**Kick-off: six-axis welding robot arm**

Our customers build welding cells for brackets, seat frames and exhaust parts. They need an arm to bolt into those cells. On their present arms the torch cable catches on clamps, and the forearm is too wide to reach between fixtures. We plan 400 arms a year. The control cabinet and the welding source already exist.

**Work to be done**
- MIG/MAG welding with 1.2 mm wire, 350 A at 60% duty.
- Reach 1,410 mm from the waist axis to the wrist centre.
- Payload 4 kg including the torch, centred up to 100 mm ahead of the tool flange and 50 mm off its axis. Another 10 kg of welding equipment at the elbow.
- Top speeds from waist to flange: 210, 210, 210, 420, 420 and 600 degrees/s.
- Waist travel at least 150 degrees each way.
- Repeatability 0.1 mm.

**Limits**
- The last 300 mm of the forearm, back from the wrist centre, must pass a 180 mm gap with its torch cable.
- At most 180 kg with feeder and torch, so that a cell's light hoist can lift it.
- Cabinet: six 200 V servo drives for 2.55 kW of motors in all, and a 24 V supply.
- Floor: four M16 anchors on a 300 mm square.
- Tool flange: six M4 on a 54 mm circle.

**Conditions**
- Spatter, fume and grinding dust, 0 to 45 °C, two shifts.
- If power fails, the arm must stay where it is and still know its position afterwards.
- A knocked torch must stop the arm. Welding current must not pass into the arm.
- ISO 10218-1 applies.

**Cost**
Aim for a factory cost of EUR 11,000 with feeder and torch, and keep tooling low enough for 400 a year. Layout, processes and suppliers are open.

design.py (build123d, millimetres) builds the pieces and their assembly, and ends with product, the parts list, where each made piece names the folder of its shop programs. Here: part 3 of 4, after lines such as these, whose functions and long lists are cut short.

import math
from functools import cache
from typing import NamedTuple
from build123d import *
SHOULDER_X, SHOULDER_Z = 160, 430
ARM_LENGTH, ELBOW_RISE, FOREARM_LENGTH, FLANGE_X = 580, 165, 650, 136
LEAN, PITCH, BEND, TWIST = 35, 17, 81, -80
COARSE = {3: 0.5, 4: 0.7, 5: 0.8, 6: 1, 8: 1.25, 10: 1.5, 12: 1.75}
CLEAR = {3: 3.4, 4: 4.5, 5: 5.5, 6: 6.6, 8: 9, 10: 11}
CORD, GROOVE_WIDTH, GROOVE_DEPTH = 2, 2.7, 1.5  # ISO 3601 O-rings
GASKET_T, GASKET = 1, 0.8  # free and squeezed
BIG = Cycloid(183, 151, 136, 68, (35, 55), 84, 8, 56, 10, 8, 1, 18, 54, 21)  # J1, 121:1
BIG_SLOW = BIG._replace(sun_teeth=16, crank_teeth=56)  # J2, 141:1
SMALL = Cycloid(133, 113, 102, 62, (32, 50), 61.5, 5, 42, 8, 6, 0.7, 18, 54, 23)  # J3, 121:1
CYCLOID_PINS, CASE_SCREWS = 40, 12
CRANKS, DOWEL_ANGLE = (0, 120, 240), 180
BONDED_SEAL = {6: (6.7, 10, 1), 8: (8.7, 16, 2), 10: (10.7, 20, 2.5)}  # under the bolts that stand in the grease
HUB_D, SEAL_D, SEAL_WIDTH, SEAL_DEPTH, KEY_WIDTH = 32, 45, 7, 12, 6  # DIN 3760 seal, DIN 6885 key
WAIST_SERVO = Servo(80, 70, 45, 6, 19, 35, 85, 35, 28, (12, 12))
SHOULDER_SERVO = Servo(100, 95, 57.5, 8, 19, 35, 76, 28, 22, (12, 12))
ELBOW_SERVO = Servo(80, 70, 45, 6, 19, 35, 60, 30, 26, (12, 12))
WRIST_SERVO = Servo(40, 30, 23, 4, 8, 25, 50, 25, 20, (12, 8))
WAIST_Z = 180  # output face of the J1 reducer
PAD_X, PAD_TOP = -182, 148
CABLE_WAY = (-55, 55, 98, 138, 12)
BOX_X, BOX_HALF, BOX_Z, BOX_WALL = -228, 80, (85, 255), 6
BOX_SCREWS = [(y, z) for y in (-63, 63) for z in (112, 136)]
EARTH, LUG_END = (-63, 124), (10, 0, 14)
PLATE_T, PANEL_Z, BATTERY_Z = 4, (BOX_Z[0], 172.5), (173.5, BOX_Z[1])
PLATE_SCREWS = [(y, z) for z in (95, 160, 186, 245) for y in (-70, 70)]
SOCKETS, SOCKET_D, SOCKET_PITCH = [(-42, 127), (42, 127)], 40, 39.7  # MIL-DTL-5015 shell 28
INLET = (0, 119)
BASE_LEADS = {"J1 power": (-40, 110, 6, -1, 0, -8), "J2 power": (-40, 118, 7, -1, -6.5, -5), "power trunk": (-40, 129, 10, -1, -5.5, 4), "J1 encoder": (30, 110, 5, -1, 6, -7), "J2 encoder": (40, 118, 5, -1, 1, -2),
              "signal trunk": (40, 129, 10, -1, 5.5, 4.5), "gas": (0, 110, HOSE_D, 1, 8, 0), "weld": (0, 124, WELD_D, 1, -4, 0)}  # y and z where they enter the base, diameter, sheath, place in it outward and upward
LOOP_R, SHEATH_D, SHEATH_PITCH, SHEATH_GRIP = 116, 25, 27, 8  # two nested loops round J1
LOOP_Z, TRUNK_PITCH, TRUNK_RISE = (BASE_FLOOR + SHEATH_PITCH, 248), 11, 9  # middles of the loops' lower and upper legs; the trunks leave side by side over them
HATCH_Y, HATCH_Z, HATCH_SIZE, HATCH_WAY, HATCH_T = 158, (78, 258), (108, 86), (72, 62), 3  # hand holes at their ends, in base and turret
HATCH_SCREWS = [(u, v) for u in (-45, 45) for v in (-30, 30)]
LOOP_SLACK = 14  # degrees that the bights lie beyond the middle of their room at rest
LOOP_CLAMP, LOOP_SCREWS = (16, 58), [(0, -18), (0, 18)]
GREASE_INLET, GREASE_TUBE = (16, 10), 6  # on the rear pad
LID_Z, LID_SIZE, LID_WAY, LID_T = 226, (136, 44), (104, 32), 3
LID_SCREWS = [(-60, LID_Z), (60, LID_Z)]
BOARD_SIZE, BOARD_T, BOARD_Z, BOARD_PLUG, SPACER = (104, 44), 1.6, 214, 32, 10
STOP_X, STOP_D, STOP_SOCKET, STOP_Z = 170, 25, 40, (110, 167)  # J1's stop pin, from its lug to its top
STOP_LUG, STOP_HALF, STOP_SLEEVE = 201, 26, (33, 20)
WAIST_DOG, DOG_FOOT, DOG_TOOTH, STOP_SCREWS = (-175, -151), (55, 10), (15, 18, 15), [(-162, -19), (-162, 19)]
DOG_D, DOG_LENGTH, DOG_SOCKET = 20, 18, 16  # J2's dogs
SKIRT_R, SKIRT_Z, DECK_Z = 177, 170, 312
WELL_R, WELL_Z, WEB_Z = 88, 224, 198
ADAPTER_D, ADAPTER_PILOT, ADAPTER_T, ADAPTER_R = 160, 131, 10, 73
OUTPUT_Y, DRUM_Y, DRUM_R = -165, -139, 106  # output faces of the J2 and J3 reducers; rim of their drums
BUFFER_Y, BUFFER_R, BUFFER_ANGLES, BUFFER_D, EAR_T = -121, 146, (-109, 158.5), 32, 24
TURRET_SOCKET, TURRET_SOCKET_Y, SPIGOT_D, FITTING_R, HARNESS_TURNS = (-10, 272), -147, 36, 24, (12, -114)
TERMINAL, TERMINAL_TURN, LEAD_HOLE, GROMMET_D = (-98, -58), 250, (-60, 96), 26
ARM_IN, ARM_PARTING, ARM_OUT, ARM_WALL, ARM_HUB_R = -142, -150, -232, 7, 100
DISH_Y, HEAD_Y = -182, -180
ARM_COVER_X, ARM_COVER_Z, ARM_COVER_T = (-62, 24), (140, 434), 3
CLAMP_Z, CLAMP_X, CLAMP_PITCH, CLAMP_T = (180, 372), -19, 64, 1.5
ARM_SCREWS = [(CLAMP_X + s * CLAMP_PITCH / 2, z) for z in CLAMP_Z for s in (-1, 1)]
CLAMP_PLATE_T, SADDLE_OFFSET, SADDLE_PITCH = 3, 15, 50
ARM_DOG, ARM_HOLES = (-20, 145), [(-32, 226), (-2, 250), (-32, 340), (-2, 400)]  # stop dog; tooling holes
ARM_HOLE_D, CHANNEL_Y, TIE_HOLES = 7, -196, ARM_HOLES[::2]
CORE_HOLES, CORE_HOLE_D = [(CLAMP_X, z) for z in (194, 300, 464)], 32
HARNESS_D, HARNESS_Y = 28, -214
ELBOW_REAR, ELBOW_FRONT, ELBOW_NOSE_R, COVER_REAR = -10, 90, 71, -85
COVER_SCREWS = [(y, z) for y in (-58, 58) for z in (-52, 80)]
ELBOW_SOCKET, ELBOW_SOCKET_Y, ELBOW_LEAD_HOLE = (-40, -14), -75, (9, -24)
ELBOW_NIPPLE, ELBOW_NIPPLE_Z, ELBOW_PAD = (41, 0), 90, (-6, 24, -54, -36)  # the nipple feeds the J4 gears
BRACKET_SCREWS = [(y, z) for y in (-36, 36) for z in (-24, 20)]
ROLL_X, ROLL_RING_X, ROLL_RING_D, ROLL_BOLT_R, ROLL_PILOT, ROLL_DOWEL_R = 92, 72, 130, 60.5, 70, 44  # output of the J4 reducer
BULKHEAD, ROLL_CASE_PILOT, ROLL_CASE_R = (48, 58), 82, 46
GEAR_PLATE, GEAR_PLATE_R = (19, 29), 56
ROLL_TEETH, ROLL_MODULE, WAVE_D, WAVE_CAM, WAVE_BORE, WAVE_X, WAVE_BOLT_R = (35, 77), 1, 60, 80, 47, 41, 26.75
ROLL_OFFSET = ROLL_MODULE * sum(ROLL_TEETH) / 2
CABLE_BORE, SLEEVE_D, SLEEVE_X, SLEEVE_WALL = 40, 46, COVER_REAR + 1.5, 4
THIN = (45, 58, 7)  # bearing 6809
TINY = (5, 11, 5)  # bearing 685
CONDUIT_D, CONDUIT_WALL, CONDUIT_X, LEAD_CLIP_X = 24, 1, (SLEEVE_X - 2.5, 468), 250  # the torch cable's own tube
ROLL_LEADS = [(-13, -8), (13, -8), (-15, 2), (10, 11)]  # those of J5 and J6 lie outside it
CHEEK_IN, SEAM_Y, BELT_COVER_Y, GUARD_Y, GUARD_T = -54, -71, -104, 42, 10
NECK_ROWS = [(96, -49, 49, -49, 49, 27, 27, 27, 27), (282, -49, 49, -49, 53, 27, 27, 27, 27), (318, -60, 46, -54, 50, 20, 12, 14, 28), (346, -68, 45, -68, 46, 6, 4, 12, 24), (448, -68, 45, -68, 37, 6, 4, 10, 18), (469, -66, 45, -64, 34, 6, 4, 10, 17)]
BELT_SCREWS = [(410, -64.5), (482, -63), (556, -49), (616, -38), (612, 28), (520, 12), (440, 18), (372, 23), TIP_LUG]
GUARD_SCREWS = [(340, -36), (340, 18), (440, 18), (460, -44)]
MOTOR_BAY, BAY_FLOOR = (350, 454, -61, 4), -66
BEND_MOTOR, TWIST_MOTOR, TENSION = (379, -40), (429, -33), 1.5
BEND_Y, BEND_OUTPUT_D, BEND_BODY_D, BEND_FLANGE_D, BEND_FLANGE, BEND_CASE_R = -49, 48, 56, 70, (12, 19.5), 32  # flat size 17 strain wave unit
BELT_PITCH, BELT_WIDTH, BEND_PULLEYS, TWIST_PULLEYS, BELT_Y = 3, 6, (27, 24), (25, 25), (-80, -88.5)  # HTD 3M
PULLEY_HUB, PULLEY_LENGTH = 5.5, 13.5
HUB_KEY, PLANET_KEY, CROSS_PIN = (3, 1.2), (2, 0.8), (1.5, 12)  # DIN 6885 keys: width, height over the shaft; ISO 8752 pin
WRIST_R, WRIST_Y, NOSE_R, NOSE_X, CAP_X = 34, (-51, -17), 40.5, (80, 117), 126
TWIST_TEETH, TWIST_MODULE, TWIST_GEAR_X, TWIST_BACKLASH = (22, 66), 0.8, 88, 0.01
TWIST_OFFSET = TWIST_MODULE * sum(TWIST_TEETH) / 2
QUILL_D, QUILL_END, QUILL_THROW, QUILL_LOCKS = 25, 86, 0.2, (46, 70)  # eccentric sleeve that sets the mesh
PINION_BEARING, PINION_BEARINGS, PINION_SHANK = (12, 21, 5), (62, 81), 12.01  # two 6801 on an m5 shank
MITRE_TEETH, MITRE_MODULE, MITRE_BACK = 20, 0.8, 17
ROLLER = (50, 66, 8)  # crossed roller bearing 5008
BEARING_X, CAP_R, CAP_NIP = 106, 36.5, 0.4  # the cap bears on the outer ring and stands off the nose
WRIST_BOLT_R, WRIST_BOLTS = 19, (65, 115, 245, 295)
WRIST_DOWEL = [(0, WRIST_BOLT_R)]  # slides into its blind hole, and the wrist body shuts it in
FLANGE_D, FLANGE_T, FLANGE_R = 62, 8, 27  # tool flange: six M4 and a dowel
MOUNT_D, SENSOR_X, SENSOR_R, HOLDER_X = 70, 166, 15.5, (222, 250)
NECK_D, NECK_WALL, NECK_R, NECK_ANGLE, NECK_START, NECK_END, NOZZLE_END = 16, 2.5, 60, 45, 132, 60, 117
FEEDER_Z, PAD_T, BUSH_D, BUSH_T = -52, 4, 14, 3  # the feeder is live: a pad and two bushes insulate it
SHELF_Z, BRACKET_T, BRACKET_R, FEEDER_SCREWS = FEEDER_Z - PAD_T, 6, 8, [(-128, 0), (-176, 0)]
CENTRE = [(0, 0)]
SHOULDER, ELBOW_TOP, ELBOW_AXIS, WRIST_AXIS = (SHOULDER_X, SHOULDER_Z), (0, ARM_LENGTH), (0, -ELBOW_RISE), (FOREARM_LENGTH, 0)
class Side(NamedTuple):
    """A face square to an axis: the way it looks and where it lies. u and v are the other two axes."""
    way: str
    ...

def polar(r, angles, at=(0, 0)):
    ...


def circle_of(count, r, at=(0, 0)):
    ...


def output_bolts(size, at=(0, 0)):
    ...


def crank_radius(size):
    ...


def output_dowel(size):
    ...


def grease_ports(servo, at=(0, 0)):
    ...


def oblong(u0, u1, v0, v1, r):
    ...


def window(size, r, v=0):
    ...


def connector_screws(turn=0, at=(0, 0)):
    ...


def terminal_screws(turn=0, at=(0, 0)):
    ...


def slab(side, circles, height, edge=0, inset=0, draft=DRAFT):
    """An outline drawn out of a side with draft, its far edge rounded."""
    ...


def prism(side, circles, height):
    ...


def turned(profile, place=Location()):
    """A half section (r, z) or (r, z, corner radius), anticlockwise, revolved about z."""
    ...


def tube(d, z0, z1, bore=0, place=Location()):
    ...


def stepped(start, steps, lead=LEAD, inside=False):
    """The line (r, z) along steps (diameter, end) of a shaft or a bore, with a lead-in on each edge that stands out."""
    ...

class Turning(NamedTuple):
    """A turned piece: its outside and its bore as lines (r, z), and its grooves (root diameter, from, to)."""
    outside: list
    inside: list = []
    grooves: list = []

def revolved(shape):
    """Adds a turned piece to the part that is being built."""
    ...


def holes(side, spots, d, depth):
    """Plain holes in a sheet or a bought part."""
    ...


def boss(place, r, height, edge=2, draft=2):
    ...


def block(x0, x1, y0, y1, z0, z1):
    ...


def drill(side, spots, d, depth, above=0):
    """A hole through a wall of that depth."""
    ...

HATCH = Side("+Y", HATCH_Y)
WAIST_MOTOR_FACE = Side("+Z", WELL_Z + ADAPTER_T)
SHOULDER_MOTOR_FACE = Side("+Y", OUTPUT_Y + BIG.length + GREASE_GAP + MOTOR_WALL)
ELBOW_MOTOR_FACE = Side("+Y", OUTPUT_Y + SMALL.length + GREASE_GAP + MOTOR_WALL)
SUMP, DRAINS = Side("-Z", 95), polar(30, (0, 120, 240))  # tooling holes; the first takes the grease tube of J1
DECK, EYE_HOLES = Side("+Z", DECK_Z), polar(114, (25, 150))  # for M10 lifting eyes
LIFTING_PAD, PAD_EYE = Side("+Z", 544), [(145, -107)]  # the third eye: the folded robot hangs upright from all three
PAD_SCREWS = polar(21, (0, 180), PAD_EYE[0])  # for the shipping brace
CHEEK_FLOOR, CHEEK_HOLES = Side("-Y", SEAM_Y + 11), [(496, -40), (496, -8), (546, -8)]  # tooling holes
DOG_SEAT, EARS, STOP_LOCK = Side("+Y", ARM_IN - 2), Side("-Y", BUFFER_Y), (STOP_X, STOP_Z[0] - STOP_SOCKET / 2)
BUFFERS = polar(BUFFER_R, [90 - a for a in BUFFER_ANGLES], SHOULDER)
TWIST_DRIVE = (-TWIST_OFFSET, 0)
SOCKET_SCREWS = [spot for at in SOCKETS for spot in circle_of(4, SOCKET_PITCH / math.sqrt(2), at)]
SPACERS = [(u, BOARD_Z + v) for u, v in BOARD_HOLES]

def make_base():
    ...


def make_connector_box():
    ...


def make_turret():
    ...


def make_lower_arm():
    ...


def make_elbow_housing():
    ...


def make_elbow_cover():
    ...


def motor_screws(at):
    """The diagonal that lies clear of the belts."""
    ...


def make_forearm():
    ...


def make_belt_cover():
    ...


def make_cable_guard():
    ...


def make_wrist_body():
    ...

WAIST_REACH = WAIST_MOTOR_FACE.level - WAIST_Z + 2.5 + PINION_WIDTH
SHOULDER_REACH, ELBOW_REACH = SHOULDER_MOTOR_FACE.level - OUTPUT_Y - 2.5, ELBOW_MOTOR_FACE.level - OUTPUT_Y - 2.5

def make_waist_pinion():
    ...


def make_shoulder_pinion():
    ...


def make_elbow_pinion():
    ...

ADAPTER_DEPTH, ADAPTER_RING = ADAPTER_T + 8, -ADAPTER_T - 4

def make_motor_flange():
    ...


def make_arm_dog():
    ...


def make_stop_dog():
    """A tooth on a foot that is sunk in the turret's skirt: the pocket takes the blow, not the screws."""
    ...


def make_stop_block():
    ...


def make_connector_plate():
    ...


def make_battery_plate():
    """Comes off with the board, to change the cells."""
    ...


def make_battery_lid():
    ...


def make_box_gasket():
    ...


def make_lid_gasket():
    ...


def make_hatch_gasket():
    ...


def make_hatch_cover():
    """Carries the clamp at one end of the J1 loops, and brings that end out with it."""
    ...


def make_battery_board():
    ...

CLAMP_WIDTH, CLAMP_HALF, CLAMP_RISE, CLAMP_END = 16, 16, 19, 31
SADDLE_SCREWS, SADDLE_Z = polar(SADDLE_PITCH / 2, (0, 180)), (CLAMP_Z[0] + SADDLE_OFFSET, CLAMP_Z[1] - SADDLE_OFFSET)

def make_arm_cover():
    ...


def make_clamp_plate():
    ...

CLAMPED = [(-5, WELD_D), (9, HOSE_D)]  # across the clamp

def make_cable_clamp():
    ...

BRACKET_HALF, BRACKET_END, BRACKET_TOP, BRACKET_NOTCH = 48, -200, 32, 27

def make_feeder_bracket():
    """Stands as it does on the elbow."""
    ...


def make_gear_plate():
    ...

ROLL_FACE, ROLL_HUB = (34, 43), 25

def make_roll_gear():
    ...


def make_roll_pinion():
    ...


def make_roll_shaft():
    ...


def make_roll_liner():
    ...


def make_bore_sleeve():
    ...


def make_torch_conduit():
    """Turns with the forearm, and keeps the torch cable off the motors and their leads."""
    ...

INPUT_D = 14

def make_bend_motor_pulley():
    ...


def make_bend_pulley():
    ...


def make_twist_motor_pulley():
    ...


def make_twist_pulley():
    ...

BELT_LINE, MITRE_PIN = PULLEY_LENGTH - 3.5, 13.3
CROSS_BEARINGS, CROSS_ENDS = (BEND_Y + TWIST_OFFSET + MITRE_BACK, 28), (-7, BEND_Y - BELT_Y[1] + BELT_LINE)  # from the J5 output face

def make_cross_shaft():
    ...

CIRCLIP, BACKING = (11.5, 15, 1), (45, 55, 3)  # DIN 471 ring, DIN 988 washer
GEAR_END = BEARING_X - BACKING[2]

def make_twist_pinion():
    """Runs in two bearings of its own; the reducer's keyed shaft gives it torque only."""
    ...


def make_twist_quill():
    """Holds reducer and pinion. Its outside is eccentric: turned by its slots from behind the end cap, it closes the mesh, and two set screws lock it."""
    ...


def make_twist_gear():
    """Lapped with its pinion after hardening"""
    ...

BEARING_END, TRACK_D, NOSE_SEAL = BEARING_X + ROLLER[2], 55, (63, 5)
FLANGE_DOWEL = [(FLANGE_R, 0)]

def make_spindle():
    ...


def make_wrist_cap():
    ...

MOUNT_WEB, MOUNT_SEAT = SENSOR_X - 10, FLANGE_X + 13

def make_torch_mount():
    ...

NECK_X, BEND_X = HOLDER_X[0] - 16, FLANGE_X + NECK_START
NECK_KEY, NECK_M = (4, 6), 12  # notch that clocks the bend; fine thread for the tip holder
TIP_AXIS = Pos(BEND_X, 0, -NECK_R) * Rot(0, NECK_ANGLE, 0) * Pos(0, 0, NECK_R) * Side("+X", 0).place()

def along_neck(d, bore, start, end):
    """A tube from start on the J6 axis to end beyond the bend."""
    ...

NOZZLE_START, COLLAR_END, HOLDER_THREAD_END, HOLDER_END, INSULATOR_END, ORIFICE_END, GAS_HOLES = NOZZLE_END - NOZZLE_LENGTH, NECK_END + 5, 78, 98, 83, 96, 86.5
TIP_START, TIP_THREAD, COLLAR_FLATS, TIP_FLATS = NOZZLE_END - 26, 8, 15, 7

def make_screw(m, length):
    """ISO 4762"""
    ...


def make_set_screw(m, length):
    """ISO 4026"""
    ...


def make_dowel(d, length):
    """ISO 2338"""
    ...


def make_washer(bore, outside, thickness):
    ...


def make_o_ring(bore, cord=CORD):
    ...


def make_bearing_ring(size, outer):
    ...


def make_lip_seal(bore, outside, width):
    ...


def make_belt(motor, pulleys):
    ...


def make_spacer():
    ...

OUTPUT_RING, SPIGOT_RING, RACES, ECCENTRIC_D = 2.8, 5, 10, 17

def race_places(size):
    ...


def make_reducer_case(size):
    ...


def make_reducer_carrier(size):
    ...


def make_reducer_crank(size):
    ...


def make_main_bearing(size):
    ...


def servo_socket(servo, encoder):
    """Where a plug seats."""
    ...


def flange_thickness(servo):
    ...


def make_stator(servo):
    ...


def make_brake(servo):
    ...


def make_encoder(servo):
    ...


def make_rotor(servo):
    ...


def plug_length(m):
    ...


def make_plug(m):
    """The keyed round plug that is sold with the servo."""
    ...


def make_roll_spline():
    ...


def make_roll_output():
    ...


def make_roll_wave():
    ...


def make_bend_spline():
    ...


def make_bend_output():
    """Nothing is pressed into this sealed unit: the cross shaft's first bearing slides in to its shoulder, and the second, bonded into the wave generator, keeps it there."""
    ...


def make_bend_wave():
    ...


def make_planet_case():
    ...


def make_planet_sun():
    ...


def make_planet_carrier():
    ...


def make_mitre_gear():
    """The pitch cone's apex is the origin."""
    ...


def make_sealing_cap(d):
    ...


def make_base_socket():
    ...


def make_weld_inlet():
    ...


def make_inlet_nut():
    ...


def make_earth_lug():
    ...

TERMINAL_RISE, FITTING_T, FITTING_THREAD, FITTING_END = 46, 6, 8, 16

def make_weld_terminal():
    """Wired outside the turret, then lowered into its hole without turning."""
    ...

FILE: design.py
def make_grease_fitting(m):
    with BuildPart() as fitting:
        with BuildSketch():
            RegularPolygon(m / 2 + 2, 6, major_radius=False)
        extrude(amount=6)
        revolved(Turning(stepped(-FITTING_THREAD, [(m, 0), (9, FITTING_END)]), stepped(-FITTING_THREAD, [(3, FITTING_END)], 0, True)))
    return fitting.part


def make_grease_nipple():
    """DIN 71412 A"""
    with BuildPart() as nipple:
        with BuildSketch():
            RegularPolygon(3.5, 6, major_radius=False)
        extrude(amount=3)
        revolved(Turning(stepped(-5.5, [(6, 4), (4.5, 6), (6.5, 10, 1)])))
    return nipple.part


ELBOW_BEND, ELBOW_RADIUS, ELBOW_NECK = 60, 30, 9


@cache
def make_harness_elbow():
    """A split conduit fitting whose shell turns toward +x."""
    with BuildPart() as elbow:
        revolved(Turning(stepped(-12, [(SPIGOT_D - 0.4, 0), (2 * FITTING_R + 9, FITTING_T), (40, ELBOW_NECK)], 1)))
        holes(Side("+Z", FITTING_T), connector_screws(), CLEAR[4], FITTING_T)
        with BuildSketch(Plane.XY.offset(ELBOW_NECK)):
            Circle(18)
        revolve(axis=Axis((ELBOW_RADIUS, 0, ELBOW_NECK), (0, 1, 0)), revolution_arc=ELBOW_BEND)
    return elbow.part


def grommet(d, bores):
    with BuildPart() as ring:
        revolved(Turning(stepped(-8, [(d, -6), (d + 1, -3), (d, 0), (d + 6, 3)], 1), stepped(-8, bores, inside=True)))
    return ring.part


@cache
def make_grommet():
    return grommet(GROMMET_D, [(GROMMET_D - 5, 3)])


def make_mouth_grommet():
    """Holds the conduit, and shuts the motor bay against fume."""
    return grommet(CABLE_BORE + 2.3, [(CONDUIT_D - 0.6, -1), (CONDUIT_D - 3, 3)])


def make_lead_clip():
    with BuildPart() as clip:
        add(tube(CONDUIT_D + 14, 0, 6, CONDUIT_D - 0.6))
        holes(Side("+Z", 6), ROLL_LEADS, 4, 6)
    return clip.part


def loop_place(sheath, out, up):
    """Where a lead passes a loop clamp: its radius, and its height over the middle of the lower clamp."""
    return LOOP_R + out, sheath * SHEATH_PITCH / 2 + up


@cache
def make_loop_clamp():
    """Grips the leads and the ends of both sheaths. It stands as on the base; the turret's is upside down."""
    back, half = Side("-Y", HATCH_Y + GASKET), LOOP_CLAMP[0] / 2
    with BuildPart() as clamp:
        add(prism(back, window(LOOP_CLAMP, 2), back.level - LOOP_R + SHEATH_D / 2 + 2))
        holes(Side("+X", half), [loop_place(k, 0, 0) for k in (-1, 1)], SHEATH_D, SHEATH_GRIP)
        for _, _, d, *place in BASE_LEADS.values():
            holes(Side("+X", half), [loop_place(*place)], d, 2 * half)
        holes(Side("+Y", back.level), LOOP_SCREWS, 5, 12)
    return clamp.part


def make_harness_clamp():
    with BuildPart() as clamp:
        add(prism(Side("-X", PAD_X + 12), [(y, z, r + 0.5) for y, z, r in oblong(*CABLE_WAY)], 12))
        for y, z, d, *_ in BASE_LEADS.values():
            holes(Side("-X", PAD_X), [(y, z)], d, 12)
    return clamp.part


@cache
def make_clamp_insert():
    """Drawn free: the clamp squeezes it by a tenth."""
    with BuildPart() as insert:
        add(prism(Side("+Y", 1 - CLAMP_WIDTH / 2), oblong(-CLAMP_HALF, CLAMP_HALF, -1.6, CLAMP_RISE + 0.6, 3), CLAMP_WIDTH - 2))
        for x, d in CLAMPED:
            holes(Side("+Y", CLAMP_WIDTH / 2), [(x, CLAMP_RISE / 2)], d, CLAMP_WIDTH)
    return insert.part


@cache
def make_harness_tie():
    """A loop round the harness, whose foot is pushed into a hole."""
    face, loop = Side("+Y", 4), (CLAMP_X - TIE_HOLES[0][0], CHANNEL_Y - HARNESS_Y)
    with BuildPart() as tie:
        revolved(Turning(stepped(-8, [(ARM_HOLE_D + 0.16, 0), (14, 3)])))  # the foot's barbs
        add(prism(face.sunk(8), [(*loop, HARNESS_D / 2 + 2.5), (0, 5, 4)], 8))
        holes(face.sunk(-2), [loop], HARNESS_D + 1, 12)
    return tie.part


@cache
def make_buffer():
    return make_washer(DOG_D - 0.4, BUFFER_D, DOG_LENGTH)


# Wire feeder, as it stands on the elbow
FEEDER_FRONT, FEEDER_REAR, FEEDER_SIDE, FEEDER_MOTOR = -102, -206, 44, (-164, -10)
FEEDER_PAD = oblong(FEEDER_MOTOR[0] - 39, FEEDER_MOTOR[0] + 39, FEEDER_MOTOR[1] - 39, FEEDER_MOTOR[1] + 39, 10)
FEEDER_TOP, FEEDER_MOTOR_SCREWS, HEAD_SCREWS = Side("+Z", 64), circle_of(4, 44, FEEDER_MOTOR), [(-20, -34), (20, -34)]


def make_feeder():
    with BuildPart() as feeder:
        add(slab(Side("+Z", FEEDER_Z), oblong(FEEDER_REAR, FEEDER_FRONT, -FEEDER_SIDE, FEEDER_SIDE, 12), 96, 6, draft=0))
        add(prism(FEEDER_TOP.sunk(26), FEEDER_PAD, 26))
        holes(FEEDER_TOP, FEEDER_MOTOR_SCREWS, 4, 12)
        holes(Side("-X", FEEDER_REAR), HEAD_SCREWS, 4, 12)
        add(boss(Side("+X", FEEDER_FRONT - 4).place(), 17, 14))  # clamp of the torch cable
        add(boss(Side("-Y", -FEEDER_SIDE + 4).place(-122, -6), 16, 30))  # welding and gas terminal
        holes(Side("-Z", FEEDER_Z), FEEDER_SCREWS, 10, 28)
    return feeder.part


def make_feeder_pad():
    with BuildPart() as pad:
        add(block(FEEDER_REAR, FEEDER_FRONT, -BRACKET_HALF - 2, BRACKET_HALF + 2, SHELF_Z, FEEDER_Z))
        drill(Side("+Z", FEEDER_Z), FEEDER_SCREWS, CLEAR[10], PAD_T)
    return pad.part


FEEDER_BUSH = Turning(stepped(0.5 - BRACKET_T, [(BUSH_D, 0), (28, BUSH_T)], 0.3), stepped(0.5 - BRACKET_T, [(10.2, BUSH_T)], 0.3, True))


@cache
def make_feeder_bush():
    with BuildPart() as bush:
        revolved(FEEDER_BUSH)
    return bush.part


def make_feeder_motor():
    with BuildPart() as motor:
        add(prism(FEEDER_TOP, FEEDER_PAD, 10))
        holes(FEEDER_TOP.sunk(-10), FEEDER_MOTOR_SCREWS, CLEAR[4], 10)
        add(turned([(0, 70), (35, 70), (35, 150), (33.5, 151), (33.5, 154), (35, 155), (35, 193, 6), (0, 193)], Pos(*FEEDER_MOTOR)))
    return motor.part


def make_feed_head():
    """Inlet guide, roll plate and four rolls."""
    with BuildPart() as head:
        add(slab(Side("-X", FEEDER_REAR), oblong(-34, FEEDER_SIDE + 6, FEEDER_Z, 52, 12), 10, 2))
        add(slab(Side("-X", FEEDER_REAR - 8), oblong(-30, 30, -14, 48, 14), 18, 6, draft=12))
        add(boss(Side("-X", FEEDER_REAR - 20).place(), 8, 18))
        add(slab(Side("+Y", FEEDER_SIDE), oblong(FEEDER_REAR - 4, FEEDER_FRONT - 8, -42, 40, 8), 5, 1))
        add([boss(place, 16, 14) for place in Side("+Y", FEEDER_SIDE + 4).places([(x, z) for x in (-178, -136) for z in (-17, 17)])])
        holes(Side("+X", FEEDER_REAR), HEAD_SCREWS, CLEAR[4], 10)
    return head.part


# Shock sensor: z is the wrist's x
STEM_X, CABLE_END, NUT_X, CLAMP_SCREW = 132, 116, (128, 144), (16, HOLDER_X[1] - 9)
STEM_D, SOCKET_OUT, BODY_WALL, NECK_RING = 16, 22, 1.5, NECK_X + 11  # the live torch body, its insulation and the neck's O-ring
SOCKET_X, BODY_END = NECK_X - 6, HOLDER_X[1] - 2


def clamp_slit():
    add(block(0, CLAMP_SCREW[0] + 7, -0.75, 0.75, HOLDER_X[0] + 3, HOLDER_X[1]), mode=Mode.SUBTRACT)


def make_shock_sensor():
    bores = [(STEM_D + 2 * BODY_WALL, SOCKET_X - BODY_WALL), (SOCKET_OUT + 2 * BODY_WALL, HOLDER_X[0])]
    with BuildPart() as sensor:
        revolved(Turning(stepped(SENSOR_X, [(44, 190), (38, 196), (45, 212), (36, HOLDER_X[0])], 1), stepped(SENSOR_X, bores, 0, True)))
        add([boss(Side(way, 0).place(0, 204, 18), 5.5, 12) for way in ("+X", "-X")])
        holes(Side("-Z", SENSOR_X), circle_of(4, SENSOR_R), 5, 12)
    return sensor.part


def make_torch_body():
    """Takes current, gas and wire from the cable's nut to the neck."""
    wide, long = NECK_KEY
    with BuildPart() as body:
        revolved(Turning(stepped(STEM_X, [(STEM_D, SOCKET_X), (SOCKET_OUT, BODY_END, 0)]), stepped(STEM_X, [(8, NECK_X), (NECK_D, BODY_END)], inside=True)))
        add(tube(NECK_D + 2.4, NECK_RING - 1.05, NECK_RING + 1.05), mode=Mode.SUBTRACT)
        add(block(NECK_D / 2 - NECK_WALL, NECK_D / 2 + 1, 0.01 - wide / 2, wide / 2 - 0.01, NECK_X, NECK_X + long - wide / 2))  # key
        clamp_slit()
    return body.part


def make_body_insulator():
    start = NUT_X[1] + 1
    with BuildPart() as sleeve:
        revolved(Turning(stepped(start, [(STEM_D + 2 * BODY_WALL, SOCKET_X - BODY_WALL), (SOCKET_OUT + 2 * BODY_WALL, HOLDER_X[1])], 0),
                         stepped(start, [(STEM_D, SOCKET_X), (SOCKET_OUT, BODY_END), (NECK_D + 1.7, HOLDER_X[1])], 0, True)))
        clamp_slit()
    return sleeve.part


def make_torch_holder():
    x, z = CLAMP_SCREW
    with BuildPart() as holder:
        revolved(Turning(stepped(HOLDER_X[0], [(32, HOLDER_X[1])], 1)))
        add(block(9, x + 6, -10, 10, z - 7, z + 7))
        holes(Side("+Z", HOLDER_X[1]), CENTRE, SOCKET_OUT + 2 * BODY_WALL, HOLDER_X[1] - HOLDER_X[0])
        clamp_slit()
        holes(Side("+Y", 18), [CLAMP_SCREW], 9.5, 8)
        holes(Side("+Y", 10), [CLAMP_SCREW], CLEAR[5], 10)
        holes(Side("+Y", 0), [CLAMP_SCREW], 5, 16)
    return holder.part


def make_cable_nut():
    """The torch cable's crimped end, drawn onto the torch body by its union nut."""
    with BuildPart() as nut:
        with BuildSketch(Plane.XY.offset(NUT_X[0])):
            RegularPolygon(10.5, 6, major_radius=False)
        extrude(amount=NUT_X[1] - NUT_X[0])
        add(tube(21, CABLE_END, NUT_X[0]))
        holes(Side("+Z", NUT_X[1]), CENTRE, STEM_D, NUT_X[1] - STEM_X)  # M16 x 1.5
        holes(Side("+Z", NUT_X[1]), CENTRE, 8, NUT_X[1] - CABLE_END)
    return nut.part


def make_cable_boot():
    with BuildPart() as boot:
        revolved(Turning(stepped(96, [(24, 108), (28, 120), (32, 148)], 1), stepped(96, [(20.4, NUT_X[0]), (25, 148)], 0, True)))
    return boot.part


def make_neck_sleeve():
    return along_neck(NECK_D + 1.6, NECK_D + 0.1, BODY_END, NECK_END)


def make_wire_liner():
    return along_neck(4, 1.6, CABLE_END, TIP_START)  # it runs on inside the torch cable to its clamp in the feeder


def make_orifice():
    with BuildPart() as orifice:
        revolved(Turning(stepped(INSULATOR_END, [(16.7, ORIFICE_END)], 0), stepped(INSULATOR_END, [(10.3, INSULATOR_END + 2), (13.5, ORIFICE_END)], 0, True)))
    return orifice.part


FLOOR = Location()
ARM = Pos(SHOULDER_X, 0, SHOULDER_Z) * Rot(0, -LEAN, 0)
ELBOW = ARM * Pos(0, 0, ARM_LENGTH) * Rot(0, LEAN - PITCH, 0) * Pos(0, 0, ELBOW_RISE)
WRIST = ELBOW * Pos(FOREARM_LENGTH, 0, 0) * Rot(0, BEND, 0)
TORCH = WRIST * Rot(TWIST, 0, 0)

FRAMES = {"base": FLOOR, "turret": FLOOR, "lower arm": ARM, "elbow": ELBOW, "forearm": ELBOW, "wrist": WRIST, "flange": TORCH}

# Frames of the drives: z along the shaft
ALONG_X = Side("+X", 0).place()
WAIST_UNIT = Side("-Z", WAIST_Z).place()
SHOULDER_CASE, SHOULDER_CARRIER = Side("+Y", OUTPUT_Y).place(*SHOULDER), ARM * Side("+Y", OUTPUT_Y).place()
ELBOW_CASE, ELBOW_CARRIER = ELBOW * Side("+Y", OUTPUT_Y).place(*ELBOW_AXIS), ARM * Side("+Y", OUTPUT_Y).place(*ELBOW_TOP)
J1_MOTOR, J1_ROTOR = Side("-Z", WAIST_MOTOR_FACE.level).place(turn=-90), Side("-Z", WAIST_MOTOR_FACE.level).place()
J2_MOTOR, J2_ROTOR = Side("-Y", SHOULDER_MOTOR_FACE.level).place(*SHOULDER, turn=180), ARM * Side("-Y", SHOULDER_MOTOR_FACE.level).place()
J3_MOTOR, J3_ROTOR = ELBOW * Side("-Y", ELBOW_MOTOR_FACE.level).place(*ELBOW_AXIS, turn=90), ARM * Side("-Y", ELBOW_MOTOR_FACE.level).place(*ELBOW_TOP)
J4_MOTOR, ROLL = ELBOW * Side("+X", GEAR_PLATE[0]).place(0, ROLL_OFFSET, turn=-90), ELBOW * ALONG_X
ROLL_WAVE = ROLL * Rot(0, 0, -90)
J5_MOTOR, J6_MOTOR = (ELBOW * Side("-Y", BAY_FLOOR).place(*at) for at in (BEND_MOTOR, TWIST_MOTOR))
BEND_CASE, BEND_OUTPUT = ELBOW * Side("-Y", BEND_Y).place(*WRIST_AXIS), WRIST * Side("-Y", BEND_Y).place()
NOSE, SPIN = WRIST * ALONG_X, TORCH * ALONG_X
PLANET = WRIST * Side("+X", 0).place(*TWIST_DRIVE)
MITRES = [WRIST * Side("-Y", -TWIST_OFFSET).place(), PLANET * Rot(0, 0, 180 / MITRE_TEETH)]
PULLEYS = [ELBOW * Side("+Y", BELT_Y[0]).place(*BEND_MOTOR, -BELT_LINE), ELBOW * Side("-Y", BELT_Y[0]).place(*WRIST_AXIS, -BELT_LINE),
           ELBOW * Side("-Y", BELT_Y[1]).place(*TWIST_MOTOR, -BELT_LINE), WRIST * Side("+Y", BELT_Y[1]).place(0, 0, -BELT_LINE)]
TIP = TORCH * TIP_AXIS
PANEL, EARTH_POST = Side("-X", BOX_X - PLATE_T), Side("-X", PAD_X - BOX_WALL).place(*EARTH)
HARNESS_ENDS = [Side("-Y", TURRET_SOCKET_Y).place(*TURRET_SOCKET, turn=HARNESS_TURNS[0]), ELBOW * Side("-Y", ELBOW_SOCKET_Y).place(*ELBOW_SOCKET, turn=HARNESS_TURNS[1])]
WELD_POST = Side("+Z", DECK_Z - 2).place(*TERMINAL, turn=TERMINAL_TURN)
GREASE_ENDS = [SUMP.place(*DRAINS[0]), Side("-X", PAD_X).place(*GREASE_INLET)]
HATCHES = [HATCH.place(0, z) for z in HATCH_Z]
SADDLES = [ARM * Side("-Y", ARM_OUT - ARM_COVER_T - CLAMP_PLATE_T).place(CLAMP_X, z) for z in SADDLE_Z]


def fitted(frame, side, spots, part, up=0):
    return [frame * place * part for place in side.places(spots, up)]


def case_screws(frame, size, length):
    return fitted(frame, Side("-Z", size.flange[0]), circle_of(CASE_SCREWS, size.case_r), make_screw(size.case_m, length))


def motor_bolts(frame, servo, length):
    return fitted(frame, Side("-Z", -flange_thickness(servo)), circle_of(4, servo.bolt_r), make_screw(servo.bolt_m, length))


def crank_places(frame, size):
    return [frame * Rot(0, 0, a) * Pos(crank_radius(size), 0, 0) * Rot(0, 0, (180 + a * size.sun_teeth) / size.crank_teeth) for a in CRANKS]


def plug(frame, servo, encoder):
    return frame * servo_socket(servo, encoder) * make_plug(servo.plugs[encoder])


def plugs(frame, servo):
    return [plug(frame, servo, encoder) for encoder in (False, True)]


def hub_screw(frame, bore, z, length=3):
    return frame * Side("+X", bore / 2 + HUB_KEY[1] + length).place(0, z) * make_set_screw(3, length)


def cross_pin(frame, z):
    return frame * Side("+X", -CROSS_PIN[1] / 2).place(0, z) * make_dowel(*CROSS_PIN)


def at(frame, *point):
    return [round(v, 3) for v in (frame * Pos(*point)).position]


def way(frame, *direction):
    return [round(v, 6) for v in (frame * Pos(Vector(*direction).normalized())).position - frame.position]


def on(body, *points):
    """Corners of a cable's run, in the frame of the link that holds them."""
    return [(body, Vector(at(FRAMES[body], *point))) for point in points]


def out_of(body, place, *distances):
    return [(body, Vector(at(place, 0, 0, distance))) for distance in distances]


def from_plug(body, motor, servo, encoder, straight):
    end = plug_length(servo.plugs[encoder])
    return out_of(body, motor * servo_socket(servo, encoder), end, end + straight)


def round_waist(body, *stations):
    """Corners through stations (radius, angle, z) round J1."""
    points = [stations[0]]
    for first, last in zip(stations, stations[1:]):
        count = math.ceil(abs(last[1] - first[1]) / 22)
        points += [tuple(Vector(*first) + (Vector(*last) - Vector(*first)) * ((k + 1) / count)) for k in range(count)]
    return on(body, *[(*polar(r + 1.5, [angle])[0], z) for r, angle, z in points])


def rolling_loop(sheath, out=0, up=0):
    """From the base's clamp down to its floor, up, and back to the turret's clamp. The bight rolls half as far as the turret turns: 85 degrees each way."""
    r, rise = loop_place(sheath, out, up)
    low, high = LOOP_Z[0] + rise, LOOP_Z[1] - rise  # the inner loop's legs lie seven sheath diameters apart
    bight = [(r - 0.5, -LOOP_SLACK - math.degrees(u / LOOP_R), (low + high) / 2 + v) for u, v in polar((high - low) * 0.49, range(-81, 82, 18))]
    return (round_waist("base", (r, 81, HATCH_Z[0] + rise), (r, 5, low), *bight[:5])
            + round_waist("turret", *bight[5:], (r, 5, high), (r, 81, HATCH_Z[1] - rise)))


def cable(d, run, finish="black rubber"):
    """A cable along straight runs, each corner rounded as widely as its neighbours allow."""
    points = [point for _, point in run]
    legs = [b - a for a, b in zip(points, points[1:])]
    turns = [0, *(math.tan(math.radians(a.get_angle(b)) / 2) + 1e-6 for a, b in zip(legs, legs[1:])), 0]
    room = [leg.length / (turns[k] + turns[k + 1] + 1e-6) for k, leg in enumerate(legs)]
    through = [(run[0][0], points[0], legs[0])]
    for k in range(1, len(legs)):
        (body, corner), r, come, go = run[k], min(room[k - 1], room[k]), legs[k - 1].normalized(), legs[k].normalized()
        crown = [(body, corner + (go - come).normalized() * r * (math.hypot(1, turns[k]) - 1), come + go)] if turns[k] > 1.1 else []
        through += [(body, corner - come * r * turns[k], come), *crown, (body, corner + go * r * turns[k], go)]
    through.append((run[-1][0], points[-1], legs[-1]))
    kept = [here for here, following in zip(through, through[1:]) if (here[1] - following[1]).length > 1] + through[-1:]
    return {"d": d, "finish": finish, "through": [[body, at(FLOOR, *point), way(FLOOR, *leg)] for body, point, leg in kept]}


def names(piece, count=1, first=1):
    return [f"{piece}-{k}" for k in range(first, first + count)]


def one(*pieces):
    return [f"{piece}-1" for piece in pieces]


def thread(d, start, end, pitch=0, male=False):
    return {"male": male, "d": d, "pitch": pitch or COARSE[d], "from": list(start), "to": list(end)}


def tapped(side, spots, m, depth):
    return [thread(m, side.point(u, v), side.point(u, v, -depth)) for u, v in spots]


def axial(d, z0, z1, pitch=0, male=False):
    return thread(d, (0, 0, z0), (0, 0, z1), pitch, male)


def put(copies, frame=FLOOR, direction=(0, 0, 1), travel=60):
    return {"put": copies, "from": way(frame, *direction), "travel": travel}


def led(copies, frame, *moves):
    """Put in by several straight moves, listed from its place outward."""
    return {"put": copies, "path": [[round(v * Vector(*move).length, 3) for v in way(frame, *move)] for move in moves]}


def group(name, first, steps, frame, direction, travel):
    """Built aside, then put on as one."""
    return [{"group": name, "steps": [{"put": first}, *steps]}, put(["@" + name], frame, direction, travel)]


if __name__ == "__main__":
    assembly = Compound(children=[
        FLOOR * make_base(),  # Base-1
        Pos(STOP_X, 0, STOP_Z[0]) * make_stop_block(),  # Stop block-1
        Side("-Z", STOP_Z[1]).place(STOP_X, 0) * make_washer(STOP_D - 0.4, *STOP_SLEEVE),  # Stop sleeve-1
        Side("+Y", STOP_D / 2 + 12).place(*STOP_LOCK) * make_set_screw(8, 12),  # Stop lock screw-1
        *[blank for frame, side, spots in ((FLOOR, SUMP, DRAINS[1:]), (ELBOW, CHEEK_FLOOR, CHEEK_HOLES)) for blank in fitted(frame, side, spots, make_set_screw(8, 8), 2)],  # Blanking plug
        GREASE_ENDS[0] * make_grease_fitting(8),  # Sump fitting-1
        GREASE_ENDS[1] * make_grease_fitting(10),  # Grease inlet-1
        *[place * make_hatch_gasket() for place in HATCHES],  # Hatch gasket
        *[place * Pos(0, 0, GASKET) * make_hatch_cover() for place in HATCHES],  # Hatch cover
        *[screw for place in HATCHES for screw in fitted(place, Side("+Z", GASKET + HATCH_T), LOOP_SCREWS + HATCH_SCREWS, make_screw(5, 12))],  # Hatch screw
        *[Pos(0, 0, z) * Rot(0, turn, 0) * make_loop_clamp() for z, turn in zip(HATCH_Z, (0, 180))],  # Loop clamp
        FLOOR * make_connector_box(),  # Connector box-1
        FLOOR * make_harness_clamp(),  # Harness clamp-1
        *fitted(FLOOR, Side("-X", PAD_X - BOX_WALL), BOX_SCREWS, make_screw(6, 16)),  # Box screw
        Side("+X", BOX_X).place() * make_box_gasket(),  # Box gasket-1
        Side("+X", PANEL.level).place() * make_connector_plate(),  # Connector plate-1
        Side("+X", PANEL.level).place() * make_battery_plate(),  # Battery plate-1
        Side("+X", BOX_X).place(*INLET) * make_inlet_nut(),  # Inlet nut-1
        EARTH_POST * make_earth_lug(),  # Earth lug-1
        EARTH_POST * Pos(0, 0, 1) * make_screw(6, 16),  # Earth screw-1
        *fitted(FLOOR, PANEL, PLATE_SCREWS, make_screw(5, 14)),  # Plate screw
        *fitted(FLOOR, PANEL, SOCKETS, make_base_socket()),  # Base socket
        *fitted(FLOOR, PANEL, SOCKET_SCREWS, make_screw(4, 8), 3),  # Socket screw
        PANEL.place(*INLET) * make_weld_inlet(),  # Weld inlet-1
        *fitted(FLOOR, Side("+X", BOX_X), SPACERS, make_spacer()),  # Board spacer
        Side("+X", BOX_X + SPACER).place(0, BOARD_Z) * make_battery_board(),  # Battery board-1
        *fitted(FLOOR, Side("+X", BOX_X + SPACER + BOARD_T), SPACERS, make_screw(3, 6)),  # Board screw
        Side("+X", PAD_X).place() * make_lid_gasket(),  # Lid gasket-1
        Side("+X", PAD_X + GASKET).place() * make_battery_lid(),  # Battery lid-1
        *fitted(FLOOR, Side("+X", PAD_X + GASKET + LID_T), LID_SCREWS, make_screw(4, 10)),  # Lid screw

        WAIST_UNIT * make_reducer_case(BIG),  # Waist reducer case-1
        WAIST_UNIT * make_reducer_carrier(BIG),  # Waist reducer carrier-1
        *[place * make_reducer_crank(BIG) for place in crank_places(WAIST_UNIT, BIG)],  # Waist reducer crank
        *[WAIST_UNIT * Pos(0, 0, z) * make_main_bearing(BIG) for z in race_places(BIG)],  # Waist main bearing
        WAIST_UNIT * Pos(0, 0, 9) * make_lip_seal(BIG.output_d, BIG.output_d + 6, 7),  # Waist oil seal-1
        *[unit * Pos(0, 0, BIG.flange[1] + SPIGOT_RING) * make_o_ring(BIG.body_d - 2 * GROOVE_DEPTH) for unit in (WAIST_UNIT, SHOULDER_CASE)],  # Case O-ring
        *[unit * Pos(0, 0, OUTPUT_RING) * make_o_ring(BIG.output_d - 2 * GROOVE_DEPTH) for unit in (WAIST_UNIT, SHOULDER_CARRIER)],  # Output O-ring
        *[unit * Pos(*output_dowel(BIG)[0], -8) * make_dowel(8, 16) for unit in (WAIST_UNIT, SHOULDER_CARRIER)],  # Output dowel
        *case_screws(WAIST_UNIT, BIG, 35),  # Case screw
        FLOOR * make_turret(),  # Turret-1
        *fitted(FLOOR, Side("+Z", WEB_Z), output_bolts(BIG), make_screw(10, 35)),  # Output bolt
        FLOOR * make_stop_dog(),  # Stop dog-1
        *fitted(FLOOR, Side("-Z", SKIRT_Z + 6.5), STOP_SCREWS, make_screw(6, 14)),  # Stop screw
        *[blank for side, spots in ((DECK, EYE_HOLES), (LIFTING_PAD, PAD_EYE)) for blank in fitted(FLOOR, side, spots, make_set_screw(10, 12), 3)],  # Eye plug
        *fitted(FLOOR, LIFTING_PAD, PAD_SCREWS, make_screw(8, 12)),  # Pad screw
        WAIST_MOTOR_FACE.place() * make_motor_flange(),  # Motor flange-1
        WAIST_MOTOR_FACE.place(up=ADAPTER_RING) * make_o_ring(ADAPTER_PILOT - 2 * GROOVE_DEPTH),  # Flange O-ring-1
        *fitted(FLOOR, WAIST_MOTOR_FACE, circle_of(6, ADAPTER_R), make_screw(6, 20)),  # Flange screw
        *[motor * Pos(0, 0, SEAL_DEPTH - SEAL_WIDTH) * make_lip_seal(HUB_D, SEAL_D, SEAL_WIDTH) for motor in (J1_MOTOR, J2_MOTOR, J3_MOTOR)],  # Pinion seal
        *fitted(FLOOR, WAIST_MOTOR_FACE, grease_ports(WAIST_SERVO), make_set_screw(8, 10)),  # Grease plug
        J1_MOTOR * make_stator(WAIST_SERVO),  # Waist stator-1
        J1_MOTOR * make_brake(WAIST_SERVO),  # Waist brake-1
        J1_MOTOR * make_encoder(WAIST_SERVO),  # Waist encoder-1
        J1_ROTOR * make_rotor(WAIST_SERVO),  # Waist rotor-1
        J1_ROTOR * make_waist_pinion(),  # Waist pinion-1
        J1_ROTOR * Pos(0, 0, WAIST_REACH + BONDED_SEAL[6][2]) * make_screw(6, 45),  # Waist end screw-1
        *[rotor * Pos(0, 0, reach) * make_washer(*BONDED_SEAL[6]) for rotor, reach in ((J1_ROTOR, WAIST_REACH), (J2_ROTOR, SHOULDER_REACH), (J3_ROTOR, ELBOW_REACH))],  # End screw washer
        *motor_bolts(J1_MOTOR, WAIST_SERVO, 20),  # Waist motor screw
        *plugs(J1_MOTOR, WAIST_SERVO),  # Motor plug
        HARNESS_ENDS[0] * make_harness_elbow(),  # Harness connector-1
        *[screw for place in HARNESS_ENDS for screw in fitted(place, Side("+Z", FITTING_T), connector_screws(), make_screw(4, 14))],  # Connector screw
        WELD_POST * make_weld_terminal(),  # Weld terminal-1
        *fitted(WELD_POST, Side("+Z", FITTING_T), terminal_screws(), make_screw(4, 14)),  # Terminal screw
        Side("+Z", DECK_Z - 2).place(*LEAD_HOLE) * make_grommet(),  # Grommet-1
        *fitted(FLOOR, EARS, BUFFERS, make_arm_dog()),  # Arm dog
        *fitted(FLOOR, EARS, BUFFERS, make_buffer()),  # Buffer
        *fitted(FLOOR, EARS, BUFFERS, make_screw(8, 35), DOG_LENGTH - 9),  # Buffer screw

        SHOULDER_CASE * make_reducer_case(BIG),  # Shoulder reducer case-1
        SHOULDER_CARRIER * make_reducer_carrier(BIG_SLOW),  # Shoulder reducer carrier-1
        *[place * make_reducer_crank(BIG_SLOW) for place in crank_places(SHOULDER_CARRIER, BIG_SLOW)],  # Shoulder reducer crank
        *[SHOULDER_CASE * Pos(0, 0, z) * make_main_bearing(BIG) for z in race_places(BIG)],  # Shoulder main bearing
        SHOULDER_CASE * Pos(0, 0, 9) * make_lip_seal(BIG.output_d, BIG.output_d + 6, 7),  # Shoulder oil seal-1
        *case_screws(SHOULDER_CASE, BIG, 35),  # Case screw
        *fitted(FLOOR, SHOULDER_MOTOR_FACE, grease_ports(SHOULDER_SERVO, SHOULDER), make_set_screw(8, 10)),  # Grease plug
        J2_MOTOR * make_stator(SHOULDER_SERVO),  # Shoulder stator-1
        J2_MOTOR * make_brake(SHOULDER_SERVO),  # Shoulder brake-1
        J2_MOTOR * make_encoder(SHOULDER_SERVO),  # Shoulder encoder-1
        J2_ROTOR * make_rotor(SHOULDER_SERVO),  # Shoulder rotor-1
        J2_ROTOR * make_shoulder_pinion(),  # Shoulder pinion-1
        J2_ROTOR * Pos(0, 0, SHOULDER_REACH + BONDED_SEAL[6][2]) * make_screw(6, 65),  # Shoulder end screw-1
        *motor_bolts(J2_MOTOR, SHOULDER_SERVO, 20),  # Shoulder motor screw
        *plugs(J2_MOTOR, SHOULDER_SERVO),  # Motor plug
        ARM * make_lower_arm(),  # Lower arm-1
        *fitted(ARM, Side("-Y", DISH_Y), output_bolts(BIG), make_washer(*BONDED_SEAL[10])),  # Shoulder bolt washer
        *fitted(ARM, Side("-Y", DISH_Y), output_bolts(BIG), make_screw(10, 35), BONDED_SEAL[10][2]),  # Output bolt
        ARM * DOG_SEAT.place(*ARM_DOG) * make_arm_dog(),  # Arm dog-3
        ARM * DOG_SEAT.place(*ARM_DOG, DOG_LENGTH - 9) * make_screw(8, 40),  # Dog screw-1
        *fitted(ARM, Side("-Y", CHANNEL_Y), TIE_HOLES, make_harness_tie()),  # Harness tie
        ARM * Side("-Y", ARM_OUT).place() * make_arm_cover(),  # Arm cover-1
        *[place * Pos(0, 0, -CLAMP_PLATE_T) * Rot(0, 0, turn) * make_clamp_plate() for place, turn in zip(SADDLES, (0, 180))],  # Clamp plate
        *fitted(ARM, Side("-Y", ARM_OUT - ARM_COVER_T - CLAMP_PLATE_T), ARM_SCREWS, make_screw(5, 16)),  # Arm cover screw
        *[place * make_cable_clamp() for place in SADDLES],  # Cable clamp
        *[place * make_clamp_insert() for place in SADDLES],  # Clamp insert
        *[screw for place in SADDLES for screw in fitted(place, Side("+Z", CLAMP_T), SADDLE_SCREWS, make_screw(4, 6))],  # Saddle screw
        *fitted(ARM, Side("+Y", ARM_IN), CORE_HOLES, make_sealing_cap(CORE_HOLE_D)),  # Core cap
        *[ARM * Side("-Y", y).place(*axis, 2) * make_set_screw(8, 8) for y, axis in ((DISH_Y, (0, 0)), (HEAD_Y, ELBOW_TOP))],  # Outlet plug

        ELBOW_CASE * make_reducer_case(SMALL),  # Elbow reducer case-1
        ELBOW_CARRIER * make_reducer_carrier(SMALL),  # Elbow reducer carrier-1
        *[place * make_reducer_crank(SMALL) for place in crank_places(ELBOW_CARRIER, SMALL)],  # Elbow reducer crank
        *[ELBOW_CASE * Pos(0, 0, z) * make_main_bearing(SMALL) for z in race_places(SMALL)],  # Elbow main bearing
        ELBOW_CASE * Pos(0, 0, 9) * make_lip_seal(SMALL.output_d, SMALL.output_d + 6, 7),  # Elbow oil seal-1
        ELBOW_CASE * Pos(0, 0, SMALL.flange[1] + SPIGOT_RING) * make_o_ring(SMALL.body_d - 2 * GROOVE_DEPTH),  # Elbow case O-ring-1
        ELBOW_CARRIER * Pos(0, 0, OUTPUT_RING) * make_o_ring(SMALL.output_d - 2 * GROOVE_DEPTH),  # Elbow output O-ring-1
        ELBOW_CARRIER * Pos(*output_dowel(SMALL)[0], -8) * make_dowel(6, 16),  # Elbow dowel-1
        *case_screws(ELBOW_CASE, SMALL, 30),  # Elbow case screw
        *fitted(ARM, Side("-Y", HEAD_Y), output_bolts(SMALL, ELBOW_TOP), make_washer(*BONDED_SEAL[8])),  # Elbow bolt washer
        *fitted(ARM, Side("-Y", HEAD_Y), output_bolts(SMALL, ELBOW_TOP), make_screw(8, 30), BONDED_SEAL[8][2]),  # Elbow bolt
        ELBOW * make_elbow_housing(),  # Elbow housing-1
        ELBOW * Pos(*ELBOW_NIPPLE, ELBOW_NIPPLE_Z) * make_grease_nipple(),  # Grease nipple-1
        *fitted(ELBOW, ELBOW_MOTOR_FACE, grease_ports(ELBOW_SERVO, ELBOW_AXIS), make_set_screw(8, 10)),  # Grease plug
        J3_MOTOR * make_stator(ELBOW_SERVO),  # Elbow stator-1
        J3_MOTOR * make_brake(ELBOW_SERVO),  # Elbow brake-1
        J3_MOTOR * make_encoder(ELBOW_SERVO),  # Elbow encoder-1
        J3_ROTOR * make_rotor(ELBOW_SERVO),  # Elbow rotor-1
        J3_ROTOR * make_elbow_pinion(),  # Elbow pinion-1
        J3_ROTOR * Pos(0, 0, ELBOW_REACH + BONDED_SEAL[6][2]) * make_screw(6, 60),  # Elbow end screw-1
        *motor_bolts(J3_MOTOR, ELBOW_SERVO, 20),  # Elbow motor screw
        *plugs(J3_MOTOR, ELBOW_SERVO),  # Motor plug
        ELBOW * Side("+Y", -ELBOW_SOCKET_Y).place(*ELBOW_LEAD_HOLE) * make_grommet(),  # Grommet-2

        ROLL * make_roll_spline(),  # Roll circular spline-1
        ROLL * make_roll_output(),  # Roll flexspline-1
        ROLL_WAVE * make_roll_wave(),  # Roll wave generator-1
        *fitted(ROLL, Side("-Z", BULKHEAD[0]), circle_of(8, ROLL_CASE_R), make_screw(4, 20)),  # Roll case screw
        ROLL_WAVE * make_roll_gear(),  # Roll gear-1
        *fitted(ROLL_WAVE, Side("-Z", ROLL_FACE[0]), circle_of(4, WAVE_BOLT_R), make_screw(3, 12)),  # Roll gear screw
        ROLL * make_roll_shaft(),  # Roll shaft-1
        ROLL * make_roll_liner(),  # Roll liner-1
        ROLL * make_gear_plate(),  # Gear plate-1
        *fitted(ROLL, Side("-Z", GEAR_PLATE[0]), circle_of(4, GEAR_PLATE_R), make_screw(4, 20)),  # Gear plate screw
        ROLL * Pos(0, 0, GEAR_PLATE[1] - THIN[2]) * make_bearing_ring(THIN, True),  # Thin bearing outer-1
        ROLL * Pos(0, 0, GEAR_PLATE[1] - THIN[2]) * make_bearing_ring(THIN, False),  # Thin bearing inner-1
        *[motor * make_stator(WRIST_SERVO) for motor in (J4_MOTOR, J5_MOTOR, J6_MOTOR)],  # Wrist stator
        *[motor * make_brake(WRIST_SERVO) for motor in (J4_MOTOR, J5_MOTOR, J6_MOTOR)],  # Wrist brake
        *[motor * make_encoder(WRIST_SERVO) for motor in (J4_MOTOR, J5_MOTOR, J6_MOTOR)],  # Wrist encoder
        *[motor * make_rotor(WRIST_SERVO) for motor in (J4_MOTOR, J5_MOTOR, J6_MOTOR)],  # Wrist rotor
        *[plug(motor, WRIST_SERVO, False) for motor in (J4_MOTOR, J5_MOTOR, J6_MOTOR)],  # Wrist plug
        *[plug(motor, WRIST_SERVO, True) for motor in (J4_MOTOR, J5_MOTOR, J6_MOTOR)],  # Wrist signal plug
        *fitted(ROLL, Side("+Z", GEAR_PLATE[1] - 4.5), motor_screws((0, ROLL_OFFSET)), make_screw(4, 10)),  # Wrist motor screw
        J4_MOTOR * Pos(0, 0, -GEAR_PLATE[0]) * make_roll_pinion(),  # Roll pinion-1
        hub_screw(J4_MOTOR, WRIST_SERVO.shaft_d, ROLL_FACE[0] - 3 - GEAR_PLATE[0]),  # Hub screw
        ELBOW * make_elbow_cover(),  # Elbow cover-1
        *fitted(ELBOW, Side("-X", ELBOW_REAR - 10), COVER_SCREWS, make_screw(5, 20)),  # Elbow cover screw
        ROLL * Pos(0, 0, SLEEVE_X) * make_bore_sleeve(),  # Bore sleeve-1
        HARNESS_ENDS[1] * make_harness_elbow(),  # Harness connector-2
        ELBOW * make_feeder_bracket(),  # Feeder bracket-1
        *fitted(ELBOW, Side("-X", COVER_REAR - BRACKET_T), BRACKET_SCREWS, make_screw(5, 14)),  # Bracket screw
        ELBOW * make_feeder_pad(),  # Feeder pad-1
        ELBOW * make_feeder(),  # Wire feeder-1
        ELBOW * make_feeder_motor(),  # Feeder motor-1
        ELBOW * make_feed_head(),  # Feed head-1
        *fitted(ELBOW, FEEDER_TOP, FEEDER_MOTOR_SCREWS, make_screw(4, 20), 10),  # Feeder screw
        *fitted(ELBOW, Side("-X", FEEDER_REAR), HEAD_SCREWS, make_screw(4, 20), 10),  # Feeder screw
        *fitted(ELBOW, Side("-Z", SHELF_Z - BRACKET_T), FEEDER_SCREWS, make_feeder_bush()),  # Feeder bush
        *fitted(ELBOW, Side("-Z", SHELF_Z - BRACKET_T), FEEDER_SCREWS, make_washer(10.5, 20, 2), BUSH_T),  # Feeder washer
        *fitted(ELBOW, Side("-Z", SHELF_Z - BRACKET_T), FEEDER_SCREWS, make_screw(10, 35), BUSH_T + 2),  # Feeder bolt

        ELBOW * make_forearm(),  # Forearm-1
        ROLL * make_torch_conduit(),  # Torch conduit-1
        ROLL * Pos(0, 0, LEAD_CLIP_X) * make_lead_clip(),  # Lead clip-1
        ROLL * Pos(0, 0, NECK_ROWS[-1][0]) * make_mouth_grommet(),  # Mouth grommet-1
        ROLL * Pos(0, ROLL_DOWEL_R, ROLL_X - 5) * make_dowel(4, 10),  # Small dowel-1
        *fitted(ROLL, Side("-Z", ROLL_RING_X), circle_of(8, ROLL_BOLT_R), make_screw(5, 30)),  # Forearm screw
        BEND_CASE * make_bend_spline(),  # Bend circular spline-1
        BEND_OUTPUT * make_bend_output(),  # Bend flexspline-1
        BEND_CASE * make_bend_wave(),  # Bend wave generator-1
        *fitted(BEND_CASE, Side("+Z", BEND_FLANGE[1]), circle_of(8, BEND_CASE_R), make_screw(3, 16)),  # Bend case screw
        *fitted(ELBOW, Side("-Y", SEAM_Y), motor_screws(BEND_MOTOR) + motor_screws(TWIST_MOTOR), make_washer(4.3, 9, 0.8)),  # Tension washer
        *fitted(ELBOW, Side("-Y", SEAM_Y), motor_screws(BEND_MOTOR) + motor_screws(TWIST_MOTOR), make_screw(4, 12), 0.8),  # Tension screw
        PULLEYS[0] * make_bend_motor_pulley(),  # Bend motor pulley-1
        PULLEYS[1] * make_bend_pulley(),  # Bend pulley-1
        PULLEYS[2] * make_twist_motor_pulley(),  # Twist motor pulley-1
        PULLEYS[3] * make_twist_pulley(),  # Twist pulley-1
        *[hub_screw(place, bore, PULLEY_HUB / 2) for place, bore in zip(PULLEYS, (WRIST_SERVO.shaft_d, INPUT_D, WRIST_SERVO.shaft_d))],  # Hub screw
        ELBOW * Side("-Y", BELT_Y[0]).place() * make_belt(BEND_MOTOR, BEND_PULLEYS),  # Bend belt-1
        ELBOW * Side("-Y", BELT_Y[1]).place() * make_belt(TWIST_MOTOR, TWIST_PULLEYS),  # Twist belt-1
        BEND_OUTPUT * make_cross_shaft(),  # Cross shaft-1
        *[BEND_OUTPUT * Pos(0, 0, z) * make_bearing_ring(TINY, True) for z in CROSS_BEARINGS],  # Small bearing outer
        *[BEND_OUTPUT * Pos(0, 0, z) * make_bearing_ring(TINY, False) for z in CROSS_BEARINGS],  # Small bearing inner
        *[place * make_mitre_gear() for place in MITRES],  # Mitre gear
        *[cross_pin(place, MITRE_PIN) for place in MITRES],  # Cross pin
        cross_pin(PULLEYS[3], PULLEY_HUB / 2),  # Cross pin-3
        ELBOW * make_belt_cover(),  # Belt cover-1
        *fitted(ELBOW, Side("-Y", SEAM_Y - 18), BELT_SCREWS, make_screw(4, 25)),  # Belt cover screw
        ELBOW * make_cable_guard(),  # Cable guard-1
        *fitted(ELBOW, Side("+Y", GUARD_Y + 4), GUARD_SCREWS, make_screw(4, 12)),  # Guard screw

        WRIST * make_wrist_body(),  # Wrist body-1
        *fitted(WRIST, Side("+Y", BEND_Y + 23), polar(WRIST_BOLT_R, WRIST_BOLTS), make_screw(4, 30)),  # Wrist screw
        BEND_OUTPUT * Pos(*WRIST_DOWEL[0], -5) * make_dowel(4, 10),  # Wrist dowel-1
        PLANET * make_twist_quill(),  # Twist quill-1
        PLANET * make_planet_case(),  # Twist reducer case-1
        MITRES[1] * make_planet_sun(),  # Twist reducer sun-1
        PLANET * make_planet_carrier(),  # Twist reducer carrier-1
        *[WRIST * Pos(x, -TWIST_OFFSET, QUILL_D / 2 - QUILL_THROW + 6) * make_set_screw(5, 6) for x in QUILL_LOCKS],  # Lock screw
        WRIST * Side("-X", 3 - WRIST_R).place(-TWIST_OFFSET, -QUILL_THROW) * make_sealing_cap(QUILL_D),  # End cap-1
        PLANET * make_twist_pinion(),  # Twist pinion-1
        *[PLANET * Pos(0, 0, z) * make_bearing_ring(PINION_BEARING, True) for z in PINION_BEARINGS],  # Pinion bearing outer

        *[PLANET * Pos(0, 0, z) * make_bearing_ring(PINION_BEARING, False) for z in PINION_BEARINGS],  # Pinion bearing inner
        PLANET * Pos(0, 0, PINION_BEARINGS[0] - CIRCLIP[2]) * make_washer(*CIRCLIP),  # Circlip-1
        NOSE * Rot(0, 0, 180 / TWIST_TEETH[1]) * make_twist_gear(),  # Twist gear-1
        SPIN * make_spindle(),  # Spindle-1
        NOSE * Pos(0, 0, GEAR_END) * make_washer(*BACKING),  # Backing washer-1
        NOSE * Pos(0, 0, BEARING_X) * make_bearing_ring(ROLLER, True),  # Spindle bearing outer-1
        NOSE * Pos(0, 0, BEARING_X) * make_bearing_ring(ROLLER, False),  # Spindle bearing inner-1
        NOSE * make_wrist_cap(),  # Wrist cap-1
        NOSE * Side("-Z", CAP_X).place() * make_lip_seal(TRACK_D, *NOSE_SEAL),  # Nose seal-1
        *fitted(NOSE, Side("+Z", CAP_X - 3.5), circle_of(6, CAP_R), make_screw(3, 12)),  # Cap screw

        SPIN * Pos(*FLANGE_DOWEL[0], FLANGE_X - 5) * make_dowel(4, 10),  # Small dowel-2
        SPIN * make_torch_mount(),  # Torch mount-1
        *fitted(SPIN, Side("+Z", MOUNT_SEAT), circle_of(6, FLANGE_R), make_screw(4, 20)),  # Mount screw
        SPIN * make_shock_sensor(),  # Shock sensor-1
